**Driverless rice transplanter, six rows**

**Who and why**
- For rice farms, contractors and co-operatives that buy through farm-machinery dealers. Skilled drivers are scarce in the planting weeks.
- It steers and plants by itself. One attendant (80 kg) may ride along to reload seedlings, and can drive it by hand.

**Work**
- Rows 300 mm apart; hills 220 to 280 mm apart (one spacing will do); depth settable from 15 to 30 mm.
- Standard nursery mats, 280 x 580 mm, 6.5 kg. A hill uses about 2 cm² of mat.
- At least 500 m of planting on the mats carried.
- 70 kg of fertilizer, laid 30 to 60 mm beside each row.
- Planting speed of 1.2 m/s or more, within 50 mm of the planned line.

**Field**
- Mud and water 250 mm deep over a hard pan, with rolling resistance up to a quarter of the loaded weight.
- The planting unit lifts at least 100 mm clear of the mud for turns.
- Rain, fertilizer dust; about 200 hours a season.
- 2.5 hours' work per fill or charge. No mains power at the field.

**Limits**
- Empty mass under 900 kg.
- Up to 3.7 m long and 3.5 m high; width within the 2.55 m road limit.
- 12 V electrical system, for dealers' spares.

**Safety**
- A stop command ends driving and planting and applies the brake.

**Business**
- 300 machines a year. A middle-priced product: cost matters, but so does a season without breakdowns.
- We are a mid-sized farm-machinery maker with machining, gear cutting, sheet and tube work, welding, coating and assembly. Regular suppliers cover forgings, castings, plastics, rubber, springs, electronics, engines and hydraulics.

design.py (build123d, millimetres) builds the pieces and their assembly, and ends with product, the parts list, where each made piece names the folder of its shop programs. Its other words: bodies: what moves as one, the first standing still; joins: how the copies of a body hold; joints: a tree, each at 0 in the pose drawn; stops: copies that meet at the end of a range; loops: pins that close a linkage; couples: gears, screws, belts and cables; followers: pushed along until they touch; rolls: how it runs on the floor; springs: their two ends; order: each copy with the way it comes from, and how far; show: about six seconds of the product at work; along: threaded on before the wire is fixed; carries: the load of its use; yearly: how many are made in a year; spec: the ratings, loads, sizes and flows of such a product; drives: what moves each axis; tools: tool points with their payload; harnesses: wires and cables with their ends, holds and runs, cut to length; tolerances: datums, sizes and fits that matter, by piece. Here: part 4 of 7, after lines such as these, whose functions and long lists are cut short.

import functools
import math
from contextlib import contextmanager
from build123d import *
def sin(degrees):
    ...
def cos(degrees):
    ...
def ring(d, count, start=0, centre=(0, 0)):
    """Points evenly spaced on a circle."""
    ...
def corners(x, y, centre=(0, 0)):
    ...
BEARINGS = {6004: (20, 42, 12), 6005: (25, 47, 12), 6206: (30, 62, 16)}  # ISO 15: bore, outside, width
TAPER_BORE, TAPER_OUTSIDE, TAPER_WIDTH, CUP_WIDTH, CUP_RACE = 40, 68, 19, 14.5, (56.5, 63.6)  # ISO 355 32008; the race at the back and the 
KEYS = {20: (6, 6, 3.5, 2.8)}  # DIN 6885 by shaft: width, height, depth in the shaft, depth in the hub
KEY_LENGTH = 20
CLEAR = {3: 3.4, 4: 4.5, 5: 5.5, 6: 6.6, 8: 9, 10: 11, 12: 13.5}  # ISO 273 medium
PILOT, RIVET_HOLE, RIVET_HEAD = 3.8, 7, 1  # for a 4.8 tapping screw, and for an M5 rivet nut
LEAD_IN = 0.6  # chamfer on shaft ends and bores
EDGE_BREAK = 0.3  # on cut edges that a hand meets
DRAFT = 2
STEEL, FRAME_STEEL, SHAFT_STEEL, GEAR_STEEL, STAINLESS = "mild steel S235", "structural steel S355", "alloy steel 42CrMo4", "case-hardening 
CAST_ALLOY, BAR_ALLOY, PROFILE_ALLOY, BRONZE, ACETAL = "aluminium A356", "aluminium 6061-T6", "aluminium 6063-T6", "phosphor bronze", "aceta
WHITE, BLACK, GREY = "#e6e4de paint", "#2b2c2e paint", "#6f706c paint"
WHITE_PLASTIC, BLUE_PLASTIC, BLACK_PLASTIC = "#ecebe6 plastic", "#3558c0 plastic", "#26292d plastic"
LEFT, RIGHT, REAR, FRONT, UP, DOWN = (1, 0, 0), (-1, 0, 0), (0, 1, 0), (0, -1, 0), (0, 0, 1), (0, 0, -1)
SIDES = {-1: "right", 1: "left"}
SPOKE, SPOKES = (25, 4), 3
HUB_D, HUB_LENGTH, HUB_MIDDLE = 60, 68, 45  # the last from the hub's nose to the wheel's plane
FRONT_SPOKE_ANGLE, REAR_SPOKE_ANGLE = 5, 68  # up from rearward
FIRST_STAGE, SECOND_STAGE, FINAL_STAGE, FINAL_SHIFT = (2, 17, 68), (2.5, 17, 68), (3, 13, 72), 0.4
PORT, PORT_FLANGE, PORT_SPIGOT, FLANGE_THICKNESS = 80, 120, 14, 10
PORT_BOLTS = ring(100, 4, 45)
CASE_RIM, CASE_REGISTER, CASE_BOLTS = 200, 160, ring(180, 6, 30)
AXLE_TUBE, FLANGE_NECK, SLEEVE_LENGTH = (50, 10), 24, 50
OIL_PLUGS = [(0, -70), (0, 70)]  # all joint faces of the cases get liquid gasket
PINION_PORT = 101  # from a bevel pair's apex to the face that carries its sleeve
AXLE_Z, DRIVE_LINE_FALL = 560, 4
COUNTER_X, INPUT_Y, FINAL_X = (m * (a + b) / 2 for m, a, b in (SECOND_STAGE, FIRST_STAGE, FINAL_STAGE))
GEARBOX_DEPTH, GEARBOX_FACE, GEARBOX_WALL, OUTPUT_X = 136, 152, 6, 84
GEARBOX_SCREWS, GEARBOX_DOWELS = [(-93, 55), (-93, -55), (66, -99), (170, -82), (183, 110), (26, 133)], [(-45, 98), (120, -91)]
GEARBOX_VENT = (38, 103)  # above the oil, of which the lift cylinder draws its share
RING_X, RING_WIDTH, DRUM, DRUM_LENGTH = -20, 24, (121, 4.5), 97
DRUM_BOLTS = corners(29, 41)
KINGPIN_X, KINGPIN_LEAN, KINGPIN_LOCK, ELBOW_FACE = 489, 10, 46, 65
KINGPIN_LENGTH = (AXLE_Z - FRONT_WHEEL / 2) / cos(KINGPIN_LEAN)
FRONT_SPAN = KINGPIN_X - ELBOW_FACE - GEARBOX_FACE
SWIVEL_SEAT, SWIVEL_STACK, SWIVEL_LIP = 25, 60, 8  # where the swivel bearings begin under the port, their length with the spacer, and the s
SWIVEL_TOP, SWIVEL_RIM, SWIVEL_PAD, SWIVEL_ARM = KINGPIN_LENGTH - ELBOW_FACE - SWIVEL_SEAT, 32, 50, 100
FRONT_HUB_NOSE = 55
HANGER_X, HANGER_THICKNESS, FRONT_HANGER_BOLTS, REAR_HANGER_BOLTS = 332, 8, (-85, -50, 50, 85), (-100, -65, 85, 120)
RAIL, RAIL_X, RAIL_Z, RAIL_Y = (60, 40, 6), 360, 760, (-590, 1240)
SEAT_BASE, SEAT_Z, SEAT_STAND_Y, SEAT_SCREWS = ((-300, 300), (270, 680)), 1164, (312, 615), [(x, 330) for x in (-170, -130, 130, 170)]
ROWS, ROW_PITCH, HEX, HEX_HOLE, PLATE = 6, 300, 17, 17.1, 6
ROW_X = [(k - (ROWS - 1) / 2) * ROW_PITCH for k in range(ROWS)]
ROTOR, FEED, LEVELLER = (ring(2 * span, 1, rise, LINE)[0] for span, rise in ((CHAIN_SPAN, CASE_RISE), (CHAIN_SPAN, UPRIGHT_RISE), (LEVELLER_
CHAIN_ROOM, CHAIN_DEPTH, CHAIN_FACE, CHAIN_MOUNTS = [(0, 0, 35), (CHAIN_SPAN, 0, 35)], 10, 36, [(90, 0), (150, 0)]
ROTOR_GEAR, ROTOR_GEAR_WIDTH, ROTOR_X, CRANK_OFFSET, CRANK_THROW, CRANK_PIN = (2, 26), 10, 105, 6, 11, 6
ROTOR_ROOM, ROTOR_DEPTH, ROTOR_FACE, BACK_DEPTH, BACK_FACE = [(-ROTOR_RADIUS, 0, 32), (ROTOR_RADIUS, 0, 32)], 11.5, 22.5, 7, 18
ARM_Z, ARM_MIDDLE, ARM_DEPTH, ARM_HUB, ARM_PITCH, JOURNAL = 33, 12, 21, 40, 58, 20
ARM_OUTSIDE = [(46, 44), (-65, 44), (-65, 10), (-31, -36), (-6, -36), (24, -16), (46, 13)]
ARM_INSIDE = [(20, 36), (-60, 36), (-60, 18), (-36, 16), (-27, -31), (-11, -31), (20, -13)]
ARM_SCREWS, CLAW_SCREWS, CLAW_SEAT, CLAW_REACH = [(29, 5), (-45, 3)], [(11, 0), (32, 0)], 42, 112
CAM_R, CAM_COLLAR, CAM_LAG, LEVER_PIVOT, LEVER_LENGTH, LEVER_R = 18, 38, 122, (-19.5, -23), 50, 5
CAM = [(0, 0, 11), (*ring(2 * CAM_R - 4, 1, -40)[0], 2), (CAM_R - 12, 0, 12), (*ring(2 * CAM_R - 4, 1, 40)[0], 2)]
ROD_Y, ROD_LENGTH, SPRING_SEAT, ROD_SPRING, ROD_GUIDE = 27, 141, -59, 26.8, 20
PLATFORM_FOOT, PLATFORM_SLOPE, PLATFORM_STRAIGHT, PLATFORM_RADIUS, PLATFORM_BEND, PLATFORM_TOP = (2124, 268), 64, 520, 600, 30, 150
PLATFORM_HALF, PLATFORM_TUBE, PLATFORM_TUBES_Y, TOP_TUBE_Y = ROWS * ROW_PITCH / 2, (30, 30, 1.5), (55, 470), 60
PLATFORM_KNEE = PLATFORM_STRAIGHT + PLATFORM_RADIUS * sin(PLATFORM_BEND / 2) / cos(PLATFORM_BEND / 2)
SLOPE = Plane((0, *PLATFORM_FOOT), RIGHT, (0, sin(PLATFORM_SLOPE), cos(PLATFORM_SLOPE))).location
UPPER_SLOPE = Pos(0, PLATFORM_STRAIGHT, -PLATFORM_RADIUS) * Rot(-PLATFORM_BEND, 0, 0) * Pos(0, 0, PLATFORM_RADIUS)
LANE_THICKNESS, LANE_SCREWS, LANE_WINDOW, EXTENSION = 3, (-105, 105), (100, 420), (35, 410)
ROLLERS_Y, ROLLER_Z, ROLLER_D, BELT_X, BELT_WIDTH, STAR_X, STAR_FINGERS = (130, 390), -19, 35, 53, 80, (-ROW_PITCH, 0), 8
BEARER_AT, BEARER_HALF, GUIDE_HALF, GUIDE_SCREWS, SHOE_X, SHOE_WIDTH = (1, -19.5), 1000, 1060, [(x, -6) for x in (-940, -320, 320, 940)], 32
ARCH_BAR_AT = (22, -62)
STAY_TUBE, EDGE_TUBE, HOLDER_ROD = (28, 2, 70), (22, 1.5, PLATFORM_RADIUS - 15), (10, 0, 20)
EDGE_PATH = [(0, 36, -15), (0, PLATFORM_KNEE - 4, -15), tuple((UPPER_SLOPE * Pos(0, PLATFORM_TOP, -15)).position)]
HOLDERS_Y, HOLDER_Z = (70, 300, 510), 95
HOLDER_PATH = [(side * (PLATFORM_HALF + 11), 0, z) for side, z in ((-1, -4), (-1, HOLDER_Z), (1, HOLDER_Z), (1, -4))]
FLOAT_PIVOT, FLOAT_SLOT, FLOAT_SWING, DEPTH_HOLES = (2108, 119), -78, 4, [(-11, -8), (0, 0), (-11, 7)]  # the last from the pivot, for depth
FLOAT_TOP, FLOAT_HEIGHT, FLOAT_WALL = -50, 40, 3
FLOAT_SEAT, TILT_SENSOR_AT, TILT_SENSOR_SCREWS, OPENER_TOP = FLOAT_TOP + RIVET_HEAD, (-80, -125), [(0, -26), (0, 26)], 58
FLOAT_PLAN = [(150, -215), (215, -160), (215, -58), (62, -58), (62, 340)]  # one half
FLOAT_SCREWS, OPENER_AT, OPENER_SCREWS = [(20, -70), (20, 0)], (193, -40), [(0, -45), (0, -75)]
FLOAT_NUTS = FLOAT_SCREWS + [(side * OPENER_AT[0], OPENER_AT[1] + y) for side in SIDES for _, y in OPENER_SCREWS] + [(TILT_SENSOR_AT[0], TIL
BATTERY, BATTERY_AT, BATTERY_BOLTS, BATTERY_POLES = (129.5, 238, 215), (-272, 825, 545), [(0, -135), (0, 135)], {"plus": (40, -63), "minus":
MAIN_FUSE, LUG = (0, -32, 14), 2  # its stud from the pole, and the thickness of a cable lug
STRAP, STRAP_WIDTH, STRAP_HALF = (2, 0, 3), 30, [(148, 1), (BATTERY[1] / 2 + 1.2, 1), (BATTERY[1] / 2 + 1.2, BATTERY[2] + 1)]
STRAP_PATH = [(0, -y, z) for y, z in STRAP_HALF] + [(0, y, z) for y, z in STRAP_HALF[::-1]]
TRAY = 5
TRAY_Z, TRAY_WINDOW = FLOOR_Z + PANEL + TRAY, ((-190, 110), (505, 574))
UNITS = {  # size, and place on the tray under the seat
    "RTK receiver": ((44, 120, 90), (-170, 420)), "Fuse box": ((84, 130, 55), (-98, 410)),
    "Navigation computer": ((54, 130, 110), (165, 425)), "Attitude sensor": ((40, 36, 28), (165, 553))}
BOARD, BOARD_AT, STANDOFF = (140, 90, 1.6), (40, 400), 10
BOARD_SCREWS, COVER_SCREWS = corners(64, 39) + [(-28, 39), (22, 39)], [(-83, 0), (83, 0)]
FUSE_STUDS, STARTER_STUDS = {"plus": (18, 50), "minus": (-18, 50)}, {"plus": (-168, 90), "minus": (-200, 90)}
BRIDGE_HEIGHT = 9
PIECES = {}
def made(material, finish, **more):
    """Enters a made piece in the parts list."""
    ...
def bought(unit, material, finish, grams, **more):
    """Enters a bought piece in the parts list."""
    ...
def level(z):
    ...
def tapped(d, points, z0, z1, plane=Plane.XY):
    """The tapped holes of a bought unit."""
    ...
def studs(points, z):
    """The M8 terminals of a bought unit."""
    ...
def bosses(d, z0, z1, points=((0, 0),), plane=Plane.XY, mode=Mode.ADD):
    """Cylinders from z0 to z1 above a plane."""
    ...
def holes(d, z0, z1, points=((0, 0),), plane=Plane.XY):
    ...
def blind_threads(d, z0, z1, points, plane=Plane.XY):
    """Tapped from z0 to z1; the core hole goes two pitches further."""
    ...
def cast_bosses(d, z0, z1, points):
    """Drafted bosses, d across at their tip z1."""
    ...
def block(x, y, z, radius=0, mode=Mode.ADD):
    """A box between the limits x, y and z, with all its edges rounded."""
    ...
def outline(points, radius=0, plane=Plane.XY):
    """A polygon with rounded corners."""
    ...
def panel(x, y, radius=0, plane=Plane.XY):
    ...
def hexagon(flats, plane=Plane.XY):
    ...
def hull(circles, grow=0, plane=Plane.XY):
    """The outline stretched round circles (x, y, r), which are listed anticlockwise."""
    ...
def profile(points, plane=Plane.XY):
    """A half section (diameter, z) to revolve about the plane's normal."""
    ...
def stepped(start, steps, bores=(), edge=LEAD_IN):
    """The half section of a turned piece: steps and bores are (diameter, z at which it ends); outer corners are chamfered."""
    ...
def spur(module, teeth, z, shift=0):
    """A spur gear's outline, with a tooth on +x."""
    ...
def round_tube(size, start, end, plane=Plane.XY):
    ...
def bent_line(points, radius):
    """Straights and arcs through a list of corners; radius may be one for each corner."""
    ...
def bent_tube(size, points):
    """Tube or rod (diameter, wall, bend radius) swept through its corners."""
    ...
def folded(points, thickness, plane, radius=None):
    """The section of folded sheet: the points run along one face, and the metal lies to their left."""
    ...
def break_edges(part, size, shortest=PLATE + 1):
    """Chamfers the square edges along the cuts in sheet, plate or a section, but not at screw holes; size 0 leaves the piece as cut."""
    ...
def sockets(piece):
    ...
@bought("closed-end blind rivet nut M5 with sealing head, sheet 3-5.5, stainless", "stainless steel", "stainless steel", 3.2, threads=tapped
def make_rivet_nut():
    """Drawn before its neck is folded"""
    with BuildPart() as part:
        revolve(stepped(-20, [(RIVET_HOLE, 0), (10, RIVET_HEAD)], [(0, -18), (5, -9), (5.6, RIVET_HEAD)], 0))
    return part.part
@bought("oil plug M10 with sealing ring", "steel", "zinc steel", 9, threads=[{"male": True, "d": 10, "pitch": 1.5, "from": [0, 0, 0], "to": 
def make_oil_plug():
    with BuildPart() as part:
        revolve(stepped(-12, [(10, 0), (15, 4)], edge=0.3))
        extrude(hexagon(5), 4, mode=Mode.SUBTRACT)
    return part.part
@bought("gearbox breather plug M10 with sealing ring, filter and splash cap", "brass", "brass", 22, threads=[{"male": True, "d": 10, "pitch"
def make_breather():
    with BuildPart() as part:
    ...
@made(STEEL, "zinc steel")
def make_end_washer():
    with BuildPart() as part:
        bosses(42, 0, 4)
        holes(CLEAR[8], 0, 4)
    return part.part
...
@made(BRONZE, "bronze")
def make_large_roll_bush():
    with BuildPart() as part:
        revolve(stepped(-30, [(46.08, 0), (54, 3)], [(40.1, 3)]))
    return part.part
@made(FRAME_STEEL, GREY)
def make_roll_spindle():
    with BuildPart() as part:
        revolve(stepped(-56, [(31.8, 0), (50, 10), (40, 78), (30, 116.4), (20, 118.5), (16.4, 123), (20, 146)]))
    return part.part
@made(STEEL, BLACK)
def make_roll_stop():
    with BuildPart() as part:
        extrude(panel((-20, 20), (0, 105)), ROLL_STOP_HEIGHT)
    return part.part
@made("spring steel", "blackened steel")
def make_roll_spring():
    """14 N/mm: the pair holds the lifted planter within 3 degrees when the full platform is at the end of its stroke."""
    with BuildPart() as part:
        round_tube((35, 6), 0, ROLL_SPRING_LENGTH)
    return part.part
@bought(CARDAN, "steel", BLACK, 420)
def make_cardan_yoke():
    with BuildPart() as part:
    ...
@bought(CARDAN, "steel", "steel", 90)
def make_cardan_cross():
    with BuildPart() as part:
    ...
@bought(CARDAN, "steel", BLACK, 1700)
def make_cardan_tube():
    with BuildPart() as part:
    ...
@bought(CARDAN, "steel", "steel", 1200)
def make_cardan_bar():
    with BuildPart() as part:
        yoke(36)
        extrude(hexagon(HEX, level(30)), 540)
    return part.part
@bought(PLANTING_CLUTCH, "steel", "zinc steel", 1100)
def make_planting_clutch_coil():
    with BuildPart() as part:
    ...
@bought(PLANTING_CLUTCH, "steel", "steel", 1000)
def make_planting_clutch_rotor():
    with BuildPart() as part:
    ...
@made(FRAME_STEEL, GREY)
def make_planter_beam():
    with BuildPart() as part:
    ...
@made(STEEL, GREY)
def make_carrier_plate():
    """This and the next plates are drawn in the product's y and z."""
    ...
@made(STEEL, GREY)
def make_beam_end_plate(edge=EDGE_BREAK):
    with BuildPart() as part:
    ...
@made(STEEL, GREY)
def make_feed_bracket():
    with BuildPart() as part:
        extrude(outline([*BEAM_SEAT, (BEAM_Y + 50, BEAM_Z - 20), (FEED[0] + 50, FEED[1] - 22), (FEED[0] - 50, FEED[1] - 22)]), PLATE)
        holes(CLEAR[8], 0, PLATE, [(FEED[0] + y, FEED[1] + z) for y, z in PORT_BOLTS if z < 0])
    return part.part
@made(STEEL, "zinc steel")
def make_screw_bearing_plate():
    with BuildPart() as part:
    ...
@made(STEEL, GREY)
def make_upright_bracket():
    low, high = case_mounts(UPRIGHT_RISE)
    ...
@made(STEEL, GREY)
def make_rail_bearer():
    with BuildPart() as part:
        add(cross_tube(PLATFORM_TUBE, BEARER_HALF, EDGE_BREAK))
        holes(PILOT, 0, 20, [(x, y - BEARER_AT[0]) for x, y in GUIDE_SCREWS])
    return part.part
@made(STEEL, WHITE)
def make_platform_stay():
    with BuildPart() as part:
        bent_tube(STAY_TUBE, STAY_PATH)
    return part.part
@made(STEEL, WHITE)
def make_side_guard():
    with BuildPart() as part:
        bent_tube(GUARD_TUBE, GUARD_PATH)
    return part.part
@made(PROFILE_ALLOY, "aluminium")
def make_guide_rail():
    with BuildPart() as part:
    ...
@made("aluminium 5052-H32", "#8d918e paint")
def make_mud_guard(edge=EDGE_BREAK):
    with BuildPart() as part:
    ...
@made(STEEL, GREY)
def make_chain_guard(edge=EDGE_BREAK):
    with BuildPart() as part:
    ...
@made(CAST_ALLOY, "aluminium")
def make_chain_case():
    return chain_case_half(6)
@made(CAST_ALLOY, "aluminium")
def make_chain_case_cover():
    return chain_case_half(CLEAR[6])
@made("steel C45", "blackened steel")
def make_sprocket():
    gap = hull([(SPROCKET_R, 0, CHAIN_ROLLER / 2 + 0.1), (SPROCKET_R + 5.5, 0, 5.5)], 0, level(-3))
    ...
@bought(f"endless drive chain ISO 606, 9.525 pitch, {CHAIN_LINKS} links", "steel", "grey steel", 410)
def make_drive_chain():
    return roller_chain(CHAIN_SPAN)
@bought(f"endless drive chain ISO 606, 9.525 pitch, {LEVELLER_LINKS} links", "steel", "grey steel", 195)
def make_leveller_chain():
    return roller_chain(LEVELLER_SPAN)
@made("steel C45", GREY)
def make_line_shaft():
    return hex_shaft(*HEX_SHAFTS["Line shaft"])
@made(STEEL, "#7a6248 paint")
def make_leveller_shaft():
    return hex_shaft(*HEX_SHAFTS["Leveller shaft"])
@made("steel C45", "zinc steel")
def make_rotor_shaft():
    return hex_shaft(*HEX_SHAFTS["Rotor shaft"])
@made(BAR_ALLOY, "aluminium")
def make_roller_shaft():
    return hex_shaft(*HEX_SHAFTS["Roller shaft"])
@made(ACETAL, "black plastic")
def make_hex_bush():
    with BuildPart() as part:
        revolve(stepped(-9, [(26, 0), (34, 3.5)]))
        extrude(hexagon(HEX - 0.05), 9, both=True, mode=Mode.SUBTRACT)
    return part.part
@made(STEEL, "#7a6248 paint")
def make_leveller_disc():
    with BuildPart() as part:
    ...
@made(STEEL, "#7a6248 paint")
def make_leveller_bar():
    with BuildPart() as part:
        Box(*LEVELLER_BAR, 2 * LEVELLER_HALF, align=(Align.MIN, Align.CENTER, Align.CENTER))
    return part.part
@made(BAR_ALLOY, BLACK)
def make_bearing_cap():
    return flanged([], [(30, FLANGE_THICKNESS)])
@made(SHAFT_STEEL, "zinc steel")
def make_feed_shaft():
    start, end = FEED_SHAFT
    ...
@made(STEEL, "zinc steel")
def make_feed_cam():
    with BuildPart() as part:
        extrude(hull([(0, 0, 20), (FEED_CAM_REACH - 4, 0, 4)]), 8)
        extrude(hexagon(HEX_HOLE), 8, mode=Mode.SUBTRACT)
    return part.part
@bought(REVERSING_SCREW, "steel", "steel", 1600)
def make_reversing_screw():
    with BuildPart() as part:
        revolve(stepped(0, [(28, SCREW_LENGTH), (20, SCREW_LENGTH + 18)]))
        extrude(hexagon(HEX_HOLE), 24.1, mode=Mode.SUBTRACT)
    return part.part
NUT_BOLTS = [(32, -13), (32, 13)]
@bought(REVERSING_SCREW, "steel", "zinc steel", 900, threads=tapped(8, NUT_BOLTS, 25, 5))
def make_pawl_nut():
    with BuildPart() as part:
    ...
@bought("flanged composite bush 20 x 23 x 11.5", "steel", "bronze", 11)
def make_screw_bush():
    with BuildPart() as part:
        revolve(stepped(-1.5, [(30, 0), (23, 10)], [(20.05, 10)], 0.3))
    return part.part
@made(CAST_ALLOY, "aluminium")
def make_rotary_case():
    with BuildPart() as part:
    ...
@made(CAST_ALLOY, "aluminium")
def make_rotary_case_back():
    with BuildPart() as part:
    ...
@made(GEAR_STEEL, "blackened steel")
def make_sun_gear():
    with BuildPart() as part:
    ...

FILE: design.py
@made(GEAR_STEEL, "blackened steel")
def make_idler_gear():
    with BuildPart() as part:
        revolve(stepped(0.2 - BACK_DEPTH, [(20, ROTOR_DEPTH - 0.2)]))
        extrude(spur(*ROTOR_GEAR, -ROTOR_GEAR_WIDTH / 2), ROTOR_GEAR_WIDTH)
        holes(13.96, -BACK_DEPTH, ROTOR_DEPTH)
    return part.part


@made(GEAR_STEEL, "blackened steel")
def make_planet_gear():
    with BuildPart() as part:
        revolve(stepped(0.6 - BACK_DEPTH - JOURNAL, [(19.96, 0.2 - BACK_DEPTH), (26, 0)]))
        extrude(spur(*ROTOR_GEAR, -ROTOR_GEAR_WIDTH / 2), ROTOR_GEAR_WIDTH)
        extrude(hull([(CRANK_THROW + way * (CRANK_OFFSET + 0.7), 0, CRANK_PIN / 2 + 0.04) for way in (-1, 1)], 0, level(-1)), 6, mode=Mode.SUBTRACT)
    return part.part


@made(SHAFT_STEEL, "blackened steel")
def make_arm_crank():
    with BuildPart() as part:
        revolve(stepped(ROTOR_GEAR_WIDTH / 2 + 0.2, [(36, ROTOR_DEPTH - 0.2), (15.96, ARM_Z + ARM_HUB)]))
        holes(CRANK_PIN - 0.03, 0, ROTOR_DEPTH, [(CRANK_THROW, 0)])
        holes(5, -10, 10, [(0, ARM_Z + ARM_HUB - 7)], Plane.XZ)
    return part.part


@bought(f"hardened dowel pin ISO 8734 {CRANK_PIN} x 12", "bearing steel", "steel", 2.6)
def make_crank_pin():
    with BuildPart() as part:
        revolve(stepped(0, [(CRANK_PIN, 12)], edge=0.4))
    return part.part


@bought("V-ring seal VA 38", "rubber NBR", "black rubber", 3, flexible=True)
def make_arm_seal():
    """Drawn as sold: the collar stretches it by 2, and the cover presses its lip back by 1.5."""
    with BuildPart() as part:
        revolve(profile([(CAM_COLLAR - 2, -8.5), (45, -8.5), (45, -3.5), (40, -3.5), (45, 0.7), (45, 1.5), (CAM_COLLAR - 2, -3)]))
    return part.part


@bought("sintered bronze bush 10 x 14 x 13", "sintered bronze", "bronze", 6.5)
def make_idler_bush():
    with BuildPart() as part:
        revolve(stepped(-6.5, [(14, 6.5)], [(10.05, 6.5)], 0.4))
    return part.part


@bought(f"sintered bronze bush 20 x 26 x {JOURNAL}", "sintered bronze", "bronze", 29)
def make_planet_bush():
    with BuildPart() as part:
        revolve(stepped(0, [(26, JOURNAL)], [(20.02, JOURNAL)], 0.4))
    return part.part


@made(BRONZE, "bronze")
def make_cam_bush():
    """Its cam holds the push rod back from the mat to the soil, and lets it out there."""
    with BuildPart() as part:
        revolve(stepped(ROTOR_DEPTH, [(22.08, ROTOR_FACE), (CAM_COLLAR, ARM_Z)], edge=0))
        extrude(hull(CAM, 0, level(ARM_Z)), 8.5)
        chamfer(part.edges().sort_by(Axis.Z)[0], LEAD_IN)
        holes(16.02, 0, ARM_Z + 9)
    return part.part


@functools.cache
def arm_casting(hand):
    with BuildPart() as part:
        extrude(outline(ARM_OUTSIDE, 5), ARM_DEPTH + 4, taper=DRAFT)
        extrude(outline(ARM_INSIDE, 3), ARM_DEPTH, taper=DRAFT, mode=Mode.SUBTRACT)
        cast_bosses(28, ARM_DEPTH + 1, ARM_HUB, [(0, 0)])
        cast_bosses(24, ARM_DEPTH + 1, 9, [(0, 0)])
        extrude(outline([(-34, -8), (-30, -34), (-7, -34), (23, -15), (23, -8)], 0, level(ARM_DEPTH + 1)), 8 - ARM_DEPTH, taper=DRAFT)
        cast_bosses(11, 10, 7, [LEVER_PIVOT])
        if hand < 0:
            mirror(about=Plane.XZ, mode=Mode.REPLACE)
    return part.part


def planting_arm(hand):
    with BuildPart() as part:
        add(arm_casting(hand))
        block((-70, 50), (hand * CLAW_SEAT, hand * 50), (0, ARM_HUB), mode=Mode.SUBTRACT)
        block((44, 50), (-50, 50), (0, ARM_HUB), mode=Mode.SUBTRACT)
        holes(16, 0, ARM_HUB)
        holes(6, 0, ARM_HUB, [(LEVER_PIVOT[0], hand * LEVER_PIVOT[1])])
        blind_threads(4, 0, 10, [(x, hand * y) for x, y in ARM_SCREWS])
        holes(16, 15, 45, [(hand * ROD_Y, ARM_MIDDLE)], Plane.YZ)
        holes(5, -hand * 30, -hand * 45, [(x, ARM_MIDDLE) for x, _ in CLAW_SCREWS], Plane.XZ)
        holes(5.1, -20, 20, [(0, ARM_HUB - 7)], Plane.XZ)
    return part.part


@made(CAST_ALLOY, "aluminium")
def make_right_planting_arm():
    return planting_arm(1)


@made(CAST_ALLOY, "aluminium")
def make_left_planting_arm():
    return planting_arm(-1)


@made("aluminium 5052-H32", "aluminium")
def make_arm_cover():
    with BuildPart() as part:
        extrude(outline([(min(x, 44), min(y, CLAW_SEAT)) for x, y in ARM_OUTSIDE], 5), 1.5)
        holes(CAM_COLLAR + 1, 0, 2)
        holes(CLEAR[4], 0, 2, ARM_SCREWS)
    return part.part


@made("steel C45", "blackened steel")
def make_cam_lever():
    with BuildPart() as part:
        extrude(hull([(0, 0, LEVER_R), (LEVER_LENGTH, 0, LEVER_R)]), 6)
        bosses(13, 0, 6)
        holes(6.2, 0, 6)
    return part.part


@made(STAINLESS, "stainless steel")
def make_push_rod():
    with BuildPart() as part:
        bosses(8, 0, ROD_LENGTH)
    return part.part


@made("brass C360", "brass")
def make_rod_collar():
    with BuildPart() as part:
        revolve(stepped(5, [(15.6, 11)], [(7.97, 11)], 0.3))
    return part.part


@made(STAINLESS, "stainless steel")
def make_pusher():
    with BuildPart() as part:
        extrude(outline([(-7, -7), (7, -7), (7, 14.6), (3, 14.6), (3, 9), (-3, 9), (-3, 14.6), (-7, 14.6)], 1), 3)
        holes(8.2, 0, 3)
    return part.part


@made(ACETAL, "white plastic")
def make_rod_guide():
    groove = CLAW_SCREWS[1][0] - ROD_GUIDE  # the tip of the front claw screw locks it
    with BuildPart() as part:
        revolve(stepped(0, [(16.08, 24)], [(8.15, 24)]))
        revolve(profile([(14, groove - 2.8), (18, groove - 2.8), (18, groove + 2.8), (14, groove + 2.8)]), mode=Mode.SUBTRACT)
    return part.part


@made("spring steel", "steel")
def make_rod_spring():
    with BuildPart() as part:
        round_tube((10.9, 1.2), 0, ROD_SPRING)
    return part.part


@made("stainless steel 420", "stainless steel")
def make_planting_claw():
    with BuildPart() as part:
        extrude(outline([(2, -7), (CLAW_REACH - 25, -7), (CLAW_REACH, -6), (CLAW_REACH, -4), (CLAW_REACH - 50, -2), (CLAW_REACH - 50, 2), (CLAW_REACH, 4), (CLAW_REACH, 6), (CLAW_REACH - 25, 7), (2, 7)]), 2.5)
        extrude(outline([(CLAW_REACH, 0.3), (CLAW_REACH, 5), (CLAW_REACH - 4.7 * cos(15) / sin(15), 5)], 0, Plane.XZ), 8, both=True, mode=Mode.SUBTRACT)  # cutting bevel
        holes(CLEAR[5], 0, 3, CLAW_SCREWS)
    return part.part


# ======== Seedling platform
@functools.cache
def lane_sheet(solid=False):
    """The formed sheet of one lane before it is trimmed, or the solid under it."""
    half = [(5, 4), (12, 0), (56, 0), (63, 4), (73, 4), (80, 0), (143.4, 0), (145, 36), (ROW_PITCH / 2 + 40, 36)]
    points = [(-x, z) for x, z in half[::-1]] + half
    plane = Plane((0, -40, 0), LEFT, FRONT)
    section = folded(points, LANE_THICKNESS, plane, 2)
    if solid:
        section = (panel((points[0][0], points[-1][0]), (-220, 37), 0, plane).face() - section).faces().sort_by(Axis.Z)[0]
    top = (UPPER_SLOPE * Pos(0, PLATFORM_TOP + 120)).position
    return Solid.sweep(section, Wire(bent_line([plane.origin, (0, PLATFORM_KNEE, 0), top], PLATFORM_RADIUS)))


def lane_form():
    end = (UPPER_SLOPE * Pos(0, PLATFORM_TOP)).position
    with BuildPart() as part:
        extrude(panel((-ROW_PITCH / 2 - 35, ROW_PITCH / 2 + 35), (-35, end.Y + 16), 0, level(end.Z - 20)), 220, taper=7)
        add(lane_sheet(True), mode=Mode.INTERSECT)
    return part.part


def lane_windows():
    """Their edges guide the belts."""
    return [panel((side * BELT_X - BELT_WIDTH / 2 - 0.3, side * BELT_X + BELT_WIDTH / 2 + 0.3), LANE_WINDOW, 6) for side in SIDES]


@made("ASA", "#d9d8d2 plastic")
def make_platform_lane():
    with BuildPart() as part:
        add(lane_sheet())
        block((-ROW_PITCH / 2 + 0.3, ROW_PITCH / 2 - 0.3), (0, (UPPER_SLOPE * Pos(0, PLATFORM_TOP)).position.Y), (-300, 100), mode=Mode.INTERSECT)
        extrude([window.face() for window in lane_windows()], 10, mode=Mode.SUBTRACT)
        holes(6, -1, 5, [(x, y) for x in LANE_SCREWS for y in PLATFORM_TUBES_Y])
        holes(6, -1, 5, [(x, TOP_TUBE_Y) for x in LANE_SCREWS], Plane(UPPER_SLOPE))
    return part.part

@made("ASA", "#5b78c8 plastic")
def make_lane_extension():
    with BuildPart() as part:
        extrude(panel((-ROW_PITCH / 2 + 3, ROW_PITCH / 2 - 3), EXTENSION, 15), -4)
        with BuildSketch():
            with Locations((0, 280)):
                with GridLocations(34, 0, 8, 1):
                    SlotOverall(200, 14, rotation=90)
        extrude(amount=-4, mode=Mode.SUBTRACT)
        holes(6, -4, 0, [(x, TOP_TUBE_Y) for x in LANE_SCREWS])
    return part.part


@made(STEEL, WHITE)
def make_platform_tube():
    with BuildPart() as part:
        add(cross_tube(PLATFORM_TUBE, PLATFORM_HALF, EDGE_BREAK))
        holes(PILOT, 0, 20, [(row + x, 0) for row in ROW_X for x in LANE_SCREWS])
        holes(PILOT, 0, -20, corners(SHOE_X, 6))
    return part.part


@made(STEEL, WHITE)
def make_platform_edge():
    with BuildPart() as part:
        bent_tube(EDGE_TUBE, EDGE_PATH)
    return part.part


@made(STEEL, WHITE)
def make_mat_holder():
    with BuildPart() as part:
        bent_tube(HOLDER_ROD, HOLDER_PATH)
    return part.part


@made(STEEL, WHITE)
def make_mat_rod():
    with BuildPart() as part:
        bosses(6, -HOLDERS_Y[-1] - 20, -20, plane=Plane.XZ)
    return part.part


def roller_plate(mouth, edge):
    with BuildPart() as part:
        extrude(panel((PLATFORM_TUBES_Y[0] + 15, PLATFORM_TUBES_Y[1] - 15), (-46, -0.5), 0, Plane.YZ), 2, both=True)
        break_edges(part, edge, shortest=100)  # the ends are welded
        holes(26.3, -2, 2, [(y, ROLLER_Z) for y in ROLLERS_Y], Plane.YZ)
        for y in ROLLERS_Y:
            block((-2, 2), (y - mouth / 2, y + mouth / 2), (ROLLER_Z, 0), mode=Mode.SUBTRACT)
    return part.part


@made(STEEL, WHITE)
def make_roller_plate(edge=EDGE_BREAK):
    return roller_plate(20.6, edge)


@made(STEEL, WHITE)
def make_roller_fork(edge=EDGE_BREAK):
    """Takes the pull of the belts between the end plates."""
    return roller_plate(26.3, edge)


@made(BRONZE, "bronze")
def make_roller_journal():
    with BuildPart() as part:
        revolve(stepped(-7, [(26, 7)]))
        extrude(hexagon(HEX_HOLE), 7, both=True, mode=Mode.SUBTRACT)
    return part.part


FEED_ON_SLOPE = tuple((SLOPE.inverse() * Pos(0, *FEED)).position)[1:]


@made(STEEL, WHITE)
def make_shuttle_arm():
    (y, z), tube = FEED_ON_SLOPE, PLATFORM_TUBES_Y[1]
    with BuildPart() as part:
        extrude(outline([(tube - 15, -30), (tube + 15, -30), (tube + 15, -4), (tube + 35, -4), (tube + 35, -50), (y + 50, z - 24), (y + 19, z - 24), (y + 19, z + 30), (tube - 35, -60)], 0, Plane.YZ), 8)
        holes(CLEAR[8], 0, 8, [(y + a, z + b) for a, b in NUT_BOLTS], Plane.YZ)
    return part.part


@made(ACETAL, "black plastic")
def make_lower_shoe():
    tube, edge, under = PLATFORM_TUBES_Y[0], BEARER_AT[0] + 15.2, BEARER_AT[1] - 15.3
    with BuildPart() as part:
        extrude(outline([(-8, -44), (tube + 15, -44), (tube + 15, -30), (tube - 15, -30), (tube - 15, -8), (edge, -8), (edge, under), (-8, under)], 0, Plane.YZ), SHOE_WIDTH / 2, both=True)
        holes(CLEAR[5], -44, -30, [(0, tube - 6), (0, tube + 6)])
    return part.part


@made(ACETAL, "black plastic")
def make_upper_shoe():
    seat = STAY_TUBE[0] / 2 + 0.2
    with BuildPart() as part:
        extrude(outline([(2, -34), (TOP_TUBE_Y + 15, -34), (TOP_TUBE_Y + 15, -48), (46, -48), (46, -80), (16, -96), (2, -96)], 0, Plane.YZ), SHOE_WIDTH / 2, both=True)
        extrude(hull([(*ARCH_BAR_AT, seat), (*ring(120, 1, 180 + PLATFORM_BEND, ARCH_BAR_AT)[0], seat)], 0, Plane.YZ), SHOE_WIDTH, both=True, mode=Mode.SUBTRACT)
        holes(CLEAR[5], -48, -34, [(0, TOP_TUBE_Y - 6), (0, TOP_TUBE_Y + 6)])
    return part.part


@made(PROFILE_ALLOY, "aluminium")
def make_belt_drum():
    with BuildPart() as part:
        extrude(outline(ring(ROLLER_D, 24)) - hexagon(HEX_HOLE), 100, both=True)
    return part.part


@bought("studded rubber seedling feed belt 80 x 615", "rubber", "black rubber", 210, flexible=True)
def make_feed_belt():
    """Drawn as fitted, stretched by 2.5%."""
    span = ROLLERS_Y[1] - ROLLERS_Y[0]
    loop = [(0, 0, ROLLER_D / 2), (span, 0, ROLLER_D / 2)]
    with BuildPart() as part:
        extrude(hull(loop, 3) - hull(loop), BELT_WIDTH / 2, both=True)
        with Locations((span / 2, 0)):
            with GridLocations(20, ROLLER_D + 9, 13, 2):
                Box(4, 5, BELT_WIDTH - 8)
    return part.part


@made(STEEL, "zinc steel")
def make_star_wheel():
    """A feed cam turns it on by one finger at the end of the platform's stroke: 14 mm of belt."""
    with BuildPart() as part:
        bosses(40, -4, 4)
        extrude([hull([(10, 0, 5), (39, 0, 3)]).rotate(Axis.Z, 360 * k / STAR_FINGERS).face() for k in range(STAR_FINGERS)], 4, both=True)
        extrude(hexagon(HEX_HOLE), 4, both=True, mode=Mode.SUBTRACT)
    return part.part


# ======== Floats
@functools.cache
def float_body(wall=0):
    plan = offset(outline(FLOAT_PLAN + [(-x, y) for x, y in FLOAT_PLAN[::-1]], 24), -wall, mode=Mode.PRIVATE) if wall else outline(FLOAT_PLAN + [(-x, y) for x, y in FLOAT_PLAN[::-1]], 24)
    with BuildPart() as part:
        extrude(Pos(0, 0, FLOAT_TOP - FLOAT_HEIGHT + wall) * plan, FLOAT_HEIGHT - 2 * wall, UP)
        fillet(part.faces().sort_by(Axis.Z)[0].edges(), 20 - wall)
        fillet(part.faces().sort_by(Axis.Z)[-1].edges(), 9 - wall)
    return part.part


@made("HDPE", "#8a7358 plastic")
def make_float():
    outside, room = float_body(), float_body(FLOAT_WALL)
    with BuildPart() as part:
        add(outside)
        holes(RIVET_HOLE, FLOAT_TOP, FLOAT_TOP - 6, FLOAT_NUTS)
        add(room, mode=Mode.SUBTRACT)
    return part.part


@made(STAINLESS, "stainless steel")
def make_float_bracket():
    ear = CHAIN_FACE + PLATE + 3.5
    with BuildPart() as part:
        extrude(folded([(6, FLOAT_SEAT), (ear, FLOAT_SEAT), (ear, 14.5)], 3, Plane.XZ.offset(-16)), 110)
        holes(10.3, 0, 60, plane=Plane.YZ)
        extrude(hull([(FLOAT_SLOT * cos(FLOAT_SWING), way * FLOAT_SLOT * sin(FLOAT_SWING), 5.25) for way in (-1, 1)], 0, Plane.YZ), 60, mode=Mode.SUBTRACT)
        holes(CLEAR[5], FLOAT_SEAT, FLOAT_SEAT + 3, FLOAT_SCREWS)
    return part.part


@bought("shoulder screw 10 x 4, M8 x 17", "stainless steel", "stainless steel", 18, threads=[{"male": True, "d": 8, "pitch": 1.25, "from": [0, 0, 0], "to": [0, 0, -17]}])
def make_float_pivot():
    with BuildPart() as part:
        revolve(stepped(-17, [(8, 0), (10, 4), (16, 11)], edge=0.3))
        extrude(hexagon(5, level(7)), 4, mode=Mode.SUBTRACT)
    return part.part


@made(STAINLESS, "stainless steel")
def make_opener_tab():
    with BuildPart() as part:
        extrude(hull([(0, 0, 19), (*OPENER_SCREWS[1], 11)]), 2)
        holes(25.3, 0, 2)
        holes(CLEAR[5], 0, 2, OPENER_SCREWS)
    return part.part


@made(STAINLESS, "stainless steel")
def make_opener():
    with BuildPart() as part:
        round_tube((25, 1.5), -80, OPENER_TOP)
        split(bisect_by=Plane((0, 0, -52), z_dir=(0, -1, 1)))
        holes(3, -13, 13, [(0, OPENER_TOP - 4)], Plane.YZ)  # for the pin that holds the hose's cuff
    return part.part


# ======== Electrics and hydraulics
@made(STEEL, BLACK)
def make_battery_tray():
    wall = RAIL[1] / 2 - RAIL_X - BATTERY_AT[0]
    with BuildPart() as part:
        extrude(folded([(wall, RAIL_Z + 10 - BATTERY_AT[2]), (wall, -3), (-wall, -3), (-wall, 25)], 3, Plane.XZ), 148, both=True)
        holes(CLEAR[8], -3, 0, BATTERY_BOLTS)
    return part.part


@bought("lead-acid starter battery 12 V 45 Ah, M8 studs", "PP", BLACK_PLASTIC, 13500, threads=studs(BATTERY_POLES.values(), BATTERY[2]))
def make_battery():
    with BuildPart() as part:
        block(*[(-size / 2, size / 2) for size in BATTERY[:2]], (0, BATTERY[2]), 6)
        bosses(8, BATTERY[2], BATTERY[2] + 14, BATTERY_POLES.values())
    return part.part


@bought("battery terminal fuse 125 A, slow, on its insulated holder with an M8 stud", "PA6", BLACK_PLASTIC, 70, threads=studs([MAIN_FUSE[:2]], MAIN_FUSE[2]))
def make_main_fuse():
    x, y, top = MAIN_FUSE
    with BuildPart() as part:
        extrude(hull([(0, 0, 10), (x, y, 10)]), LUG)
        block((x - 11, x + 11), (y - 11, y + 11), (0, top))
        bosses(8, top, top + 14, [(x, y)])
        holes(8.4, 0, LUG)
    return part.part


@bought("insulated terminal nut M8", "PA6", BLACK_PLASTIC, 7, threads=tapped(8, [(0, 0)], 0, 13))
def make_terminal_nut():
    with BuildPart() as part:
        extrude(hexagon(14), 15)
        holes(8, 0, 13)
    return part.part


@made(STEEL, "zinc steel")
def make_battery_strap():
    with BuildPart() as part:
        with BuildSketch(Plane(STRAP_PATH[0], LEFT, REAR)):
            Rectangle(STRAP_WIDTH, STRAP[0])
        sweep(path=Wire(bent_line(STRAP_PATH, STRAP[2])))
        holes(CLEAR[8], 0, STRAP[0], BATTERY_BOLTS)
    return part.part


def unit_screws(piece, centre=(0, 0)):
    return [(centre[0], centre[1] + side * (UNITS[piece][0][1] / 2 + 6)) for side in SIDES]


@made("aluminium 5052-H32", "aluminium")
def make_electronics_tray():
    with BuildPart() as part:
        extrude(panel((-218, 218), SEAT_STAND_Y, 10), -TRAY)
        extrude(panel(*[(a - 4, b + 4) for a, b in TRAY_WINDOW], 16), -TRAY, mode=Mode.SUBTRACT)
        holes(CLEAR[5], -TRAY, 0, TRAY_SCREWS)
        holes(4, -TRAY, 0, [p for piece, (_, at) in UNITS.items() for p in unit_screws(piece, at)])
        holes(3, -TRAY, 0, [(BOARD_AT[0] + x, BOARD_AT[1] + y) for x, y in BOARD_SCREWS + COVER_SCREWS])
    return part.part


def sealed_unit(piece, fins=0):
    width, length, height = UNITS[piece][0]
    with BuildPart() as part:
        extrude(panel((-width / 2, width / 2), (-length / 2, length / 2), 5), height)
        extrude(panel((-14, 14), (-length / 2 - 11, length / 2 + 11), 4), 3.5)
        holes(CLEAR[4], 0, 3.5, unit_screws(piece))
        for k in range(fins):
            block((width / 2 - 6, width / 2), (-length, length), (10 + 9 * k, 15 + 9 * k), mode=Mode.SUBTRACT)
        sockets(piece)
    return part.part


@bought("dual-antenna RTK GNSS receiver with 450 MHz, 4G and 2.4 GHz radios, 12 V 6 W, IP67", "aluminium", "#3b3c3e paint", 650)
def make_rtk_receiver():
    return sealed_unit("RTK receiver")


@bought("fanless navigation computer with terminated CAN port, 12 V 20 W, IP67", "aluminium", "aluminium", 1100)
def make_navigation_computer():
    return sealed_unit("Navigation computer", 10)


@bought("inertial attitude sensor (IMU), 12 V 1 W, IP67", "aluminium", "#d9713c paint", 70)
def make_attitude_sensor():
    return sealed_unit("Attitude sensor")


@bought("gyro-aided tilt sensor, 12 V 0.5 W, IP68", "PA6", BLACK_PLASTIC, 60)
def make_float_sensor():
    with BuildPart() as part:
        extrude(hull([(*p, 9) for p in TILT_SENSOR_SCREWS]), 3)
        bosses(38, 0, 22)
        holes(CLEAR[5], 0, 3, TILT_SENSOR_SCREWS)
        sockets("Float sensor")
    return part.part


@bought("sealed fuse box 12 V 80 A with 8 blade fuses, main relay, start relay and stop relay", "PA6", BLACK_PLASTIC, 600, threads=studs(FUSE_STUDS.values(), UNITS["Fuse box"][0][2]))
def make_fuse_box():
    top = UNITS["Fuse box"][0][2]
    with BuildPart() as part:
        add(sealed_unit("Fuse box"))
        bosses(8, top, top + 14, FUSE_STUDS.values())
    return part.part


@made(STEEL, BLACK)
def make_tie_bridge():
    with BuildPart() as part:
        extrude(outline([(-14, 0), (14, 0), (9, BRIDGE_HEIGHT), (-9, BRIDGE_HEIGHT)], 0.8, Plane.XZ), 2.5, both=True)
        extrude(panel((-4, 4), (-2, BRIDGE_HEIGHT - 5), 1, Plane.XZ), 2.5, both=True, mode=Mode.SUBTRACT)
    return part.part


@made("FR4", "green plastic")
def make_controller_board():
    with BuildPart() as part:
        Box(*BOARD, align=(Align.CENTER, Align.CENTER, Align.MIN))
        holes(3.2, 0, BOARD[2], BOARD_SCREWS)
    return part.part


@bought(f"hexagon standoff M3 x {STANDOFF}, male and female", "brass", "nickel", 2, threads=[{"male": True, "d": 3, "pitch": 0.5, "from": [0, 0, 0], "to": [0, 0, -4.5]}, *tapped(3, [(0, 0)], STANDOFF, 3)])
def make_standoff():
    with BuildPart() as part:
        extrude(hexagon(5.5), STANDOFF)
        bosses(3, -4.5, 0)
        holes(3, 3, STANDOFF)
    return part.part


@made("aluminium 5052-H32", "aluminium")
def make_controller_cover():
    half = [(COVER_SCREWS[0][0] - 6, 0), (-BOARD[0] / 2 - 3, 0), (-BOARD[0] / 2 - 3, 28)]
    with BuildPart() as part:
        extrude(folded(half + [(-x, z) for x, z in half[::-1]], 1.5, Plane.XZ.offset(-20), 1.5), BOARD[1] / 2 + 23)
        holes(CLEAR[3], 0, 2, COVER_SCREWS)
    return part.part


@bought("sealed DC-DC converter 12 V to 24 V, 480 W", "aluminium", "aluminium", 600)
def make_converter():
    with BuildPart() as part:
        block((-50, 50), (-35, 35), (0, 42))
        extrude(panel((-66, 66), (-20, 20), 6), 3)
        holes(CLEAR[5], 0, 3, both_sides([58]))
        with Locations((0, 0, 42)):
            with GridLocations(9, 0, 10, 1):
                Box(5, 70, 14, mode=Mode.SUBTRACT)
        sockets("Converter")
    return part.part


@bought("solenoid lift valve 12 V 16 W, open centre, with lock valve and 100 bar relief", "steel", "#3b3c3e paint", 2600)
def make_lift_valve():
    with BuildPart() as part:
        block((-35, 35), (-25, 46), (0, 60), 3)
        extrude(panel((-60, 60), (-22, 22), 6), 6)
        block((-100, 100), (-22, -10), (20, 40))
        for side in SIDES:
            block((side * 58, side * 102), (-22, 20), (12, 47), 6)
        holes(CLEAR[8], 0, 6, both_sides([48]))
        sockets("Lift valve")
    return part.part


@bought("emergency stop switch, normally closed, and key switch (off, on, start), 12 V 6 A, in a sealed box", "PC", "#c0281e plastic", 290)
def make_stop_button():
    with BuildPart() as part:
        extrude(panel((-64, 40), (-34, 34), 8), 55)
        bosses(28, 55, 64, [(-42, 0)])
        block((-43.5, -40.5), (-10, 10), (64, 82))
        extrude(panel((-86, 86), (-14, 14), 6), 3)
        revolve(profile([(0, 55), (24, 55), (24, 70), (40, 72), (40, 80), (28, 85), (0, 86)]))
        holes(CLEAR[5], 0, 3, both_sides([75]))
        sockets("Stop button")
    return part.part


# ======== Fitting: each call places a copy, gives it to a body, lists its joins and adds its step to the order
PLACES, PLACE_OF, BODY_OF, BODIES = {}, {}, {}, {"frame": []}
JOINS, JOINTS, COUPLES, LOOPS, STOPS, FOLLOWERS, SPRINGS, ORDER = [], [], [], [], [], [], [], []
BENCHES = [ORDER]


def frame(origin, z=UP, x=None):
    return Plane(origin, x_dir=x, z_dir=z).location


def across(x, y, z, side=1):
    """A frame whose z runs across the machine and whose x points to the rear."""
    return frame((x, y, z), (side, 0, 0), REAR)


def spot(place, x=0, y=0, z=0):
    return (place * Pos(x, y, z)).position


def heading(place, way=UP):
    return spot(place, *way) - place.position


def on(place, z, flip=False):
    """The frame z further along a frame's axis, turned end for end if flip."""
    return place * Pos(0, 0, z) * Rot(180 * flip, 0, 0)


def copy_of(piece, place, body="frame", **joins):
    PLACES.setdefault(piece, []).append(place)
    name = f"{piece}-{len(PLACES[piece])}"
    PLACE_OF[name], BODY_OF[name] = place, body
    BODIES.setdefault(body, []).append(name)
    JOINS.extend([name, other, kind] for kind, others in joins.items() for other in ([others] if isinstance(others, str) else others))
    return name


def step(names, way=None, travel=60, **more):
    BENCHES[-1].append({"put": [names] if isinstance(names, str) else list(names), **({"from": list(way), "travel": travel} if way is not None and BENCHES[-1] else {}), **more})


def fit(piece, place, body="frame", way=UP, travel=60, **joins):
    """Fits one copy; it comes from way, in its own coordinates."""
    name = copy_of(piece, place, body, **joins)
    step(name, heading(place, way), travel)
    return name


@contextmanager
def bench(name, way=None, travel=100, **more):
    """What is fitted inside is built aside as a group, which then comes from way."""
    BENCHES.append([])
    yield
    ORDER.append({"group": name, "steps": BENCHES.pop()})
    step("@" + name, way, travel, **more)

def standard(kind, *size):
    norm = {"Bolt": "ISO4017 M", "Cap screw": "ISO4762 M", "Set screw": "ISO4026 M", "Nut": "ISO7040 M", "Thin nut": "ISO4035 M", "Washer": "ISO7089 M", "Tapping screw": "TAPPING ", "Dowel": "ISO2338 ", "Spring pin": "spring pin ISO 8752 "}[kind]
    text = "x".join(map(str, size))
    name = f"{kind} {norm[-1].strip()}{text}"
    PIECES[name] = {"bought": norm + text, **({"material": "spring steel", "finish": "blackened steel", "grams": round(size[0] ** 2 * size[1] / 260, 1)} if kind == "Spring pin" else {})}
    return name


def screws(kind, d, length, face, points=((0, 0),), body="frame", grip=None, travel=None, apart=False):
    """Screws of class 10.9 whose heads bear on a face; with grip, a lock nut that far under each head. Those in tapped metal go in with thread lock."""
    names = [copy_of(standard(kind, d, length), face * Pos(*p), body) for p in points]
    for group in names if apart else [names]:
        step(group, heading(face), travel or length + 2)
    if grip:
        step([copy_of(standard("Nut", d), on(face * Pos(*p), -grip, True), body) for p in points], heading(face, DOWN), travel or length - grip + 2)
    return names


def rivet_nuts(wall, face, points):
    step([copy_of("Rivet nut", face * Pos(*p), BODY_OF[wall], crimp=wall) for p in points], heading(face), 22)


def oil_plugs(face, points, body="frame"):
    """The upper one fills a case, and the lower one drains it."""
    step([copy_of("Oil plug", face * Pos(*p), body) for p in points], heading(face), 14)


def end_bolt(face, body):
    """Draws a hub against its shaft's shoulder."""
    fit("End washer", face, body, travel=10)
    screws("Bolt", 8, 16, on(face, 4), body=body)


def key(shaft, z, d=20, length=KEY_LENGTH):
    """The key carries a hub's torque; the hub's tight seat, which is listed as a press, only centres it"""
    size = f"{KEYS[d][0]}x{KEYS[d][1]}x{length}"
    PIECES["Key " + size] = {"bought": "parallel key DIN 6885 A " + size, "material": "steel", "finish": "steel", "grams": round(KEYS[d][0] * KEYS[d][1] * length * 0.0074)}
    return fit("Key " + size, on(PLACE_OF[shaft], z), BODY_OF[shaft], LEFT, 10, press=shaft)


def bearing(size, place, shaft, body, way=UP, travel=60):
    """Presses a ball bearing on a shaft, and gives its outer ring, which belongs to body."""
    bore, outside, width = BEARINGS[size]
    for part, share in (("inner", 0.3), ("outer", 0.7)):
        sold = {"bought": f"ball bearing {size}-2RS", "material": "bearing steel", "finish": "steel", "grams": round(share * (outside ** 2 - bore ** 2) * width / 235)}
        PIECES[f"Bearing {size} {part} ring"] = {"bought": f"BEARING {size}"} if bore <= 25 else sold
    rings = [copy_of(f"Bearing {size} inner ring", place, BODY_OF[shaft], press=shaft), copy_of(f"Bearing {size} outer ring", place, body)]
    step(rings, heading(place, way), travel)
    return rings[1]


def swivel_bearing(place, sleeve, body, way):
    """Presses a taper roller bearing, packed with grease, on a kingpin sleeve, and gives its cup; place is the cup's back."""
    rings = [copy_of("Swivel bearing inner ring", place, press=sleeve), copy_of("Swivel bearing outer ring", place, body)]
    step(rings, way, 80)
    return rings[1]


def joint(name, parent, place, limits=None, kind="hinge", **more):
    """A joint along a frame's z; the body that it moves has its name."""
    JOINTS.append({"name": name, "type": kind, "on": parent, "moves": name, "at": list(place.position), "axis": list(heading(place)), **({"range": limits} if limits else {}), **more})
    return name


def mesh(mate, mate_teeth, place, teeth):
    """A gear's frame, turned by less than a tooth so that it meshes with its mate."""
    def phase(own, other, count):
        seen = own.inverse() * other
        toward = heading(seen) if seen.position.length < 1 else seen.position
        return math.atan2(toward.Y, toward.X) / math.tau * count
    hand = -1 if heading(mate).dot(heading(place)) < -0.99 else 1
    return place * Rot(0, 0, ((phase(place, mate, teeth) + hand * phase(mate, place, mate_teeth)) % 1 - 0.5) * 360 / teeth)


def geared(follower, driver, ratio):
    """Couples the bodies of two gears; ratio is the driver's teeth over the follower's."""
    axis = lambda name: Vector(next(j["axis"] for j in JOINTS if j["name"] == BODY_OF[name]))
    a, b = heading(PLACE_OF[follower]), heading(PLACE_OF[driver])
    sense = (1 if a.dot(b) < -0.99 else -1) * round(a.dot(axis(follower)) * b.dot(axis(driver)))
    COUPLES.append({"follows": BODY_OF[follower], "drive": BODY_OF[driver], "ratio": sense * ratio, "between": [follower, driver]})


DRIVE_LINE = across(0, 0, AXLE_Z) * Rot(0, 0, -DRIVE_LINE_FALL)  # x runs back along the propeller shaft, z to the left
TO_REAR, TO_FRONT = Rot(0, 90, 0), Rot(0, -90, 0)


def fit_sleeve(name, apex, turned, piece, gear, body, carrier="frame"):
    """A sleeve with its shaft, bearings and bevel gear goes into a port; gives sleeve, shaft and gear."""
    face, (start, _, _, end) = on(apex, PINION_PORT), SHAFTS[piece]
    with bench(name, heading(apex), 90):
        shaft = fit(piece, on(turned, PINION_PORT), body)
        inner = bearing(6004, on(face, -PORT_SPIGOT), shaft, carrier, DOWN, 90)
        sleeve = fit("Pinion sleeve", face, carrier, travel=100, press=inner)
        fit("Shaft seal", on(face, SLEEVE_LENGTH - 21), carrier, press=sleeve)
        JOINS.append([bearing(6004, on(face, SLEEVE_LENGTH - 12), shaft, carrier), sleeve, "press"])
        key(shaft, start + 12)
        key(shaft, end - 12)
        wheel = fit(gear, turned, body, DOWN, press=shaft)
    screws("Bolt", 8, 25, on(face, FLANGE_THICKNESS), PORT_BOLTS, carrier)
    return sleeve, shaft, wheel


def fit_axle_arm(name, side, face, turned, tube, hangers, piece, body, clock=DOWN):
    """A welded axle tube with its half shaft goes into a port; its outer flange is square to clock. Gives the shaft."""
    start, near, shoulder, end = SHAFTS[piece]
    nose = BEARINGS[6004][2] - near - PORT_SPIGOT  # how far the inner bearing lies beyond the spigot
    far = frame(spot(face, z=shoulder - 2), heading(face, DOWN), clock)
    with bench(name, heading(face), 10 - start):
        pipe = fit(tube, face)
        for plate, x in hangers:
            fit(plate, across(side * (x + HANGER_THICKNESS / 2) - HANGER_THICKNESS / 2, face.position.Y, face.position.Z), way=(0, 0, side), travel=260, weld=pipe)
        flanges = [fit(kind, place, way=DOWN, weld=pipe) for kind, place in (("Carrier flange" if nose else "Axle flange", face), ("Axle flange", far))]
        shaft = fit(piece, turned, body, travel=end - start)
        for flange, seat, reach in zip(flanges, (on(face, -nose), far), (5 - start - nose, 65)):
            fit("Shaft seal", seat, way=DOWN, travel=reach + 10, press=flange)
            JOINS.append([bearing(6004, on(seat, -PORT_SPIGOT), shaft, "frame", DOWN, reach), flange, "press"])
        key(shaft, start + 12)
        key(shaft, end - 12)
    screws("Bolt", 8, 25, on(face, FLANGE_THICKNESS), PORT_BOLTS)
    return shaft


def fit_wheel(kind, shaft, nose):
    """Welds a wheel, bonds its tyre on with a lug at the bottom, and puts it on its shaft's hexagon."""
    body, hub_place = BODY_OF[shaft], on(PLACE_OF[shaft], nose)
    middle = on(hub_place, HUB_MIDDLE)
    with bench(body, heading(middle), 110):
        hub = fit("Wheel hub", hub_place, body)
        spokes = [fit(f"{kind} spoke", middle * Rot(0, 0, 360 * k / SPOKES), body, LEFT, weld=hub) for k in range(SPOKES)]
        hoop = fit(f"{kind} rim", middle, body, weld=spokes)
        if kind == "Rear":
            fit("Wheel web", on(middle, SPOKE[0] / 2), body, weld=[hub, *spokes])
        fit(f"{kind} tyre", frame(middle.position, heading(middle), DOWN), body, travel=80, glue=hoop)
    fit(standard("Washer", 20), on(hub_place, HUB_LENGTH), body)
    fit(standard("Nut", 20), on(hub_place, HUB_LENGTH + 3), body)


def kingpin(side):
    """The frame at a front hub's apex: z up the kingpin, x inboard."""
    up = Vector(-side * sin(KINGPIN_LEAN), 0, cos(KINGPIN_LEAN))
    return frame(Vector(side * KINGPIN_X, 0, AXLE_Z) - up * KINGPIN_LENGTH, up, (-side * cos(KINGPIN_LEAN), 0, -sin(KINGPIN_LEAN)))


def steered(side):
    """The swing of a knuckle about its kingpin."""
    return kingpin(side) * Rot(0, 0, knuckle_angle(side)) * kingpin(side).inverse()


def knuckle_pad(side):
    return steered(side) * frame(spot(kingpin(side), SWIVEL_PAD, 0, SWIVEL_ARM), heading(kingpin(side), LEFT), heading(kingpin(side)) * side)


def fit_front_hub(side, half_shaft):
    hand, pin = SIDES[side], kingpin(side)
    top = on(pin, KINGPIN_LENGTH, True)
    face, hub = on(top, ELBOW_FACE), steered(side) * frame(pin.position, (side, 0, 0), UP)
    knuckle, upright = joint(f"{hand} kingpin", "frame", pin, [way * KINGPIN_LOCK - knuckle_angle(side) for way in (-1, 1)]), joint(f"{hand} kingpin shaft", "frame", top)
    wheel = joint(f"{hand} front wheel", knuckle, steered(side) * frame(pin.position, LEFT))
    driver = fit("Axle bevel gear", on(PLACE_OF[half_shaft], FRONT_SPAN + ELBOW_FACE, True), "differential", DOWN, press=half_shaft)
    elbow = frame(top.position, (-side, 0, 0), DOWN)
    fit("Kingpin case", elbow, way=DOWN)  # packed with grease, as are the chain cases, rotary cases and arms
    screws("Bolt", 8, 25, on(elbow, ELBOW_FACE + FLANGE_THICKNESS), PORT_BOLTS)
    turned = mesh(PLACE_OF[driver], 14, top, 18)
    with bench(f"{hand} kingpin", heading(top)):
        sleeve = fit("Kingpin sleeve", face)
        fit("Needle bearing", on(face, 73), press=sleeve)
        rings = [fit("Swivel seal", on(face, SWIVEL_SEAT - SWIVEL_LIP), knuckle, travel=90)]
        rings.append(swivel_bearing(on(face, SWIVEL_SEAT + TAPER_WIDTH, True), sleeve, knuckle, heading(face)))
        fit("Swivel spacer", on(face, SWIVEL_SEAT + TAPER_WIDTH), knuckle)
        rings.append(swivel_bearing(on(face, SWIVEL_SEAT + SWIVEL_STACK - TAPER_WIDTH), sleeve, knuckle, heading(face)))
        fit("Kingpin circlip", on(face, SWIVEL_SEAT + SWIVEL_STACK), snap=sleeve)
        shaft = fit("Kingpin shaft", on(turned, ELBOW_FACE), upright, DOWN, 140)
        JOINS.append([bearing(6004, on(face, -PORT_SPIGOT), shaft, "frame", DOWN), sleeve, "press"])
        key(shaft, SHAFTS["Kingpin shaft"][0] + 12)
        key(shaft, SHAFTS["Kingpin shaft"][3] - 12)
        geared(fit("Kingpin bevel gear", turned, upright, DOWN, press=shaft), driver, 14 / 18)
        pinion = fit("Hub pinion", on(turned, KINGPIN_LENGTH, True), upright, DOWN, press=shaft)
    screws("Bolt", 8, 25, on(face, FLANGE_THICKNESS), PORT_BOLTS)
    case = fit("Swivel case", hub, knuckle, -KINGPIN_PLANE.z_dir, 110, press=rings)
    screws("Set screw", 8, 20, on(knuckle_pad(side), 1), [(side * (SWIVEL_TOP - SWIVEL_STACK / 2 - SWIVEL_ARM), 0)], knuckle)
    turned = mesh(PLACE_OF[pinion], 12, steered(side) * frame(pin.position, (side, 0, 0), (0, cos(FRONT_SPOKE_ANGLE), sin(FRONT_SPOKE_ANGLE))), 38)
    with bench(f"{hand} front wheel shaft", heading(hub), 70):
        shaft = fit("Front wheel shaft", turned, wheel)
        JOINS.append([bearing(6004, on(hub, -26), shaft, knuckle, DOWN), case, "press"])
        geared(fit("Hub crown gear", turned, wheel, travel=150), pinion, 12 / 38)  # a wheel also rolls on by 12/38 of its knuckle's swing
        outer = bearing(6206, on(hub, FRONT_HUB_NOSE - 16), shaft, knuckle, travel=120)
    cover = fit("Swivel cover", on(hub, SWIVEL_RIM), knuckle, travel=130, press=outer)
    screws("Bolt", 8, 20, on(hub, SWIVEL_RIM + 8), CASE_BOLTS, knuckle)
    oil_plugs(on(hub, SWIVEL_RIM + 8), [p[::-1] for p in OIL_PLUGS], knuckle)
    fit("Mud seal", on(hub, FRONT_HUB_NOSE + 3), knuckle, travel=100, press=cover)
    return shaft


def fit_gearbox(planting):
    """Gearbox and front axle; planting is the frame of the bevel gear on the planting output, from which all teeth are timed."""
    counter_axis, input_axis = DRIVE_LINE * Pos(COUNTER_X, 0), DRIVE_LINE * Pos(COUNTER_X, INPUT_Y)
    apex = {side: on(counter_axis, side * OUTPUT_X) * TO_REAR for side in SIDES}
    for name, place in (("travel", input_axis), ("countershaft", counter_axis), ("differential", DRIVE_LINE), ("propeller shaft", apex[-1]), ("planting output", apex[1])):
        joint(name, "frame", place)
    counter = on(mesh(planting, 18, on(counter_axis, OUTPUT_X, True), 14), OUTPUT_X, True)
    carrier = mesh(counter, SECOND_STAGE[1], DRIVE_LINE, SECOND_STAGE[2])
    centre = on(carrier, DIFFERENTIAL_X)
    right = fit("Right gearbox half", on(DRIVE_LINE, 0, True))
    for p in GEARBOX_DOWELS:
        fit(standard("Dowel", 6, 24), DRIVE_LINE * Pos(*p, -12), press=right)
    arm = lambda side: fit_axle_arm(f"{SIDES[side]} front axle arm", side, on(DRIVE_LINE, side * GEARBOX_FACE, side < 0), on(carrier, side * GEARBOX_FACE, side < 0), "Front axle tube", [("Front hanger", HANGER_X)], f"{SIDES[side].title()} front half shaft", "differential")
    half_shafts = {-1: arm(-1)}
    with bench("differential", LEFT, 140):
        drum = fit("Differential drum", centre, "differential")
        with bench("spider", LEFT):
            thrust = fit("Thrust block", centre, "differential")
            for way in (TO_REAR, TO_FRONT):
                fit("Spider spacer", centre * way, "differential")
                fit("Small bevel gear", mesh(centre, 18, centre * way, 14), "differential")
        spider = fit("Spider pin", centre * TO_REAR, "differential", travel=130, press=drum)
        fit(standard("Spring pin", 5, 32), centre * Rot(90, 0, 0), "differential", travel=80, press=[spider, thrust])
        for side, hand in SIDES.items():
            fit("Large bevel gear", on(centre, 0, side < 0), "differential", press=f"{hand.title()} front half shaft-1")
        ring_gear = fit("Ring gear", on(carrier, RING_X), "differential")
        fit("Differential plate", on(centre, -DRUM_LENGTH / 2, True), "differential")
        screws("Bolt", 8, 120, on(centre, -DRUM_LENGTH / 2 - 8, True), DRUM_BOLTS, "differential")
    with bench("countershaft", path=[[14, 0, 0], [0, 16, 0], [140, 0, 0]]):
        shaft = fit("Countershaft", counter, "countershaft")
        for z in (-44, 19, 44):
            key(shaft, z)
        wheel = fit("Counter gear", on(counter, 8), "countershaft", travel=135, press=shaft)
        bevels = {side: fit("Small bevel gear", on(counter, side * OUTPUT_X, side > 0), "countershaft", DOWN, 110, press=shaft) for side in SIDES}
        rings = {side: bearing(6004, on(counter_axis, side * (GEARBOX_DEPTH - 12), side < 0), shaft, "frame") for side in SIDES}
    JOINS.append([rings[-1], right, "press"])
    pinion = fit("Input shaft", mesh(counter, FIRST_STAGE[2], input_axis, FIRST_STAGE[1]), "travel", travel=180)
    for side in SIDES:
        key(pinion, side * (GEARBOX_FACE + 1))
    geared(wheel, pinion, FIRST_STAGE[1] / FIRST_STAGE[2])
    geared(ring_gear, shaft, SECOND_STAGE[1] / SECOND_STAGE[2])
    fit("Left gearbox half", DRIVE_LINE, travel=180, press=rings[1])
    screws("Cap screw", 8, 25, on(DRIVE_LINE, 14), GEARBOX_SCREWS)
    oil_plugs(on(DRIVE_LINE, -GEARBOX_FACE, True), OIL_PLUGS)  # the level is over the port through which the transmission and its pump draw oil
    fit("Breather", on(DRIVE_LINE * Pos(*GEARBOX_VENT), -GEARBOX_FACE, True), travel=14)
    half_shafts[1] = arm(1)
    for side, body in ((-1, "propeller shaft"), (1, "planting output")):
        turned = planting if side > 0 else mesh(PLACE_OF[bevels[side]], 14, apex[side], 18)
        geared(fit_sleeve(f"{body} sleeve", apex[side], turned, "Output shaft", "Large bevel gear", body)[2], bevels[side], 14 / 18)
    for side in SIDES:
        fit_front_hub(side, half_shafts[side])
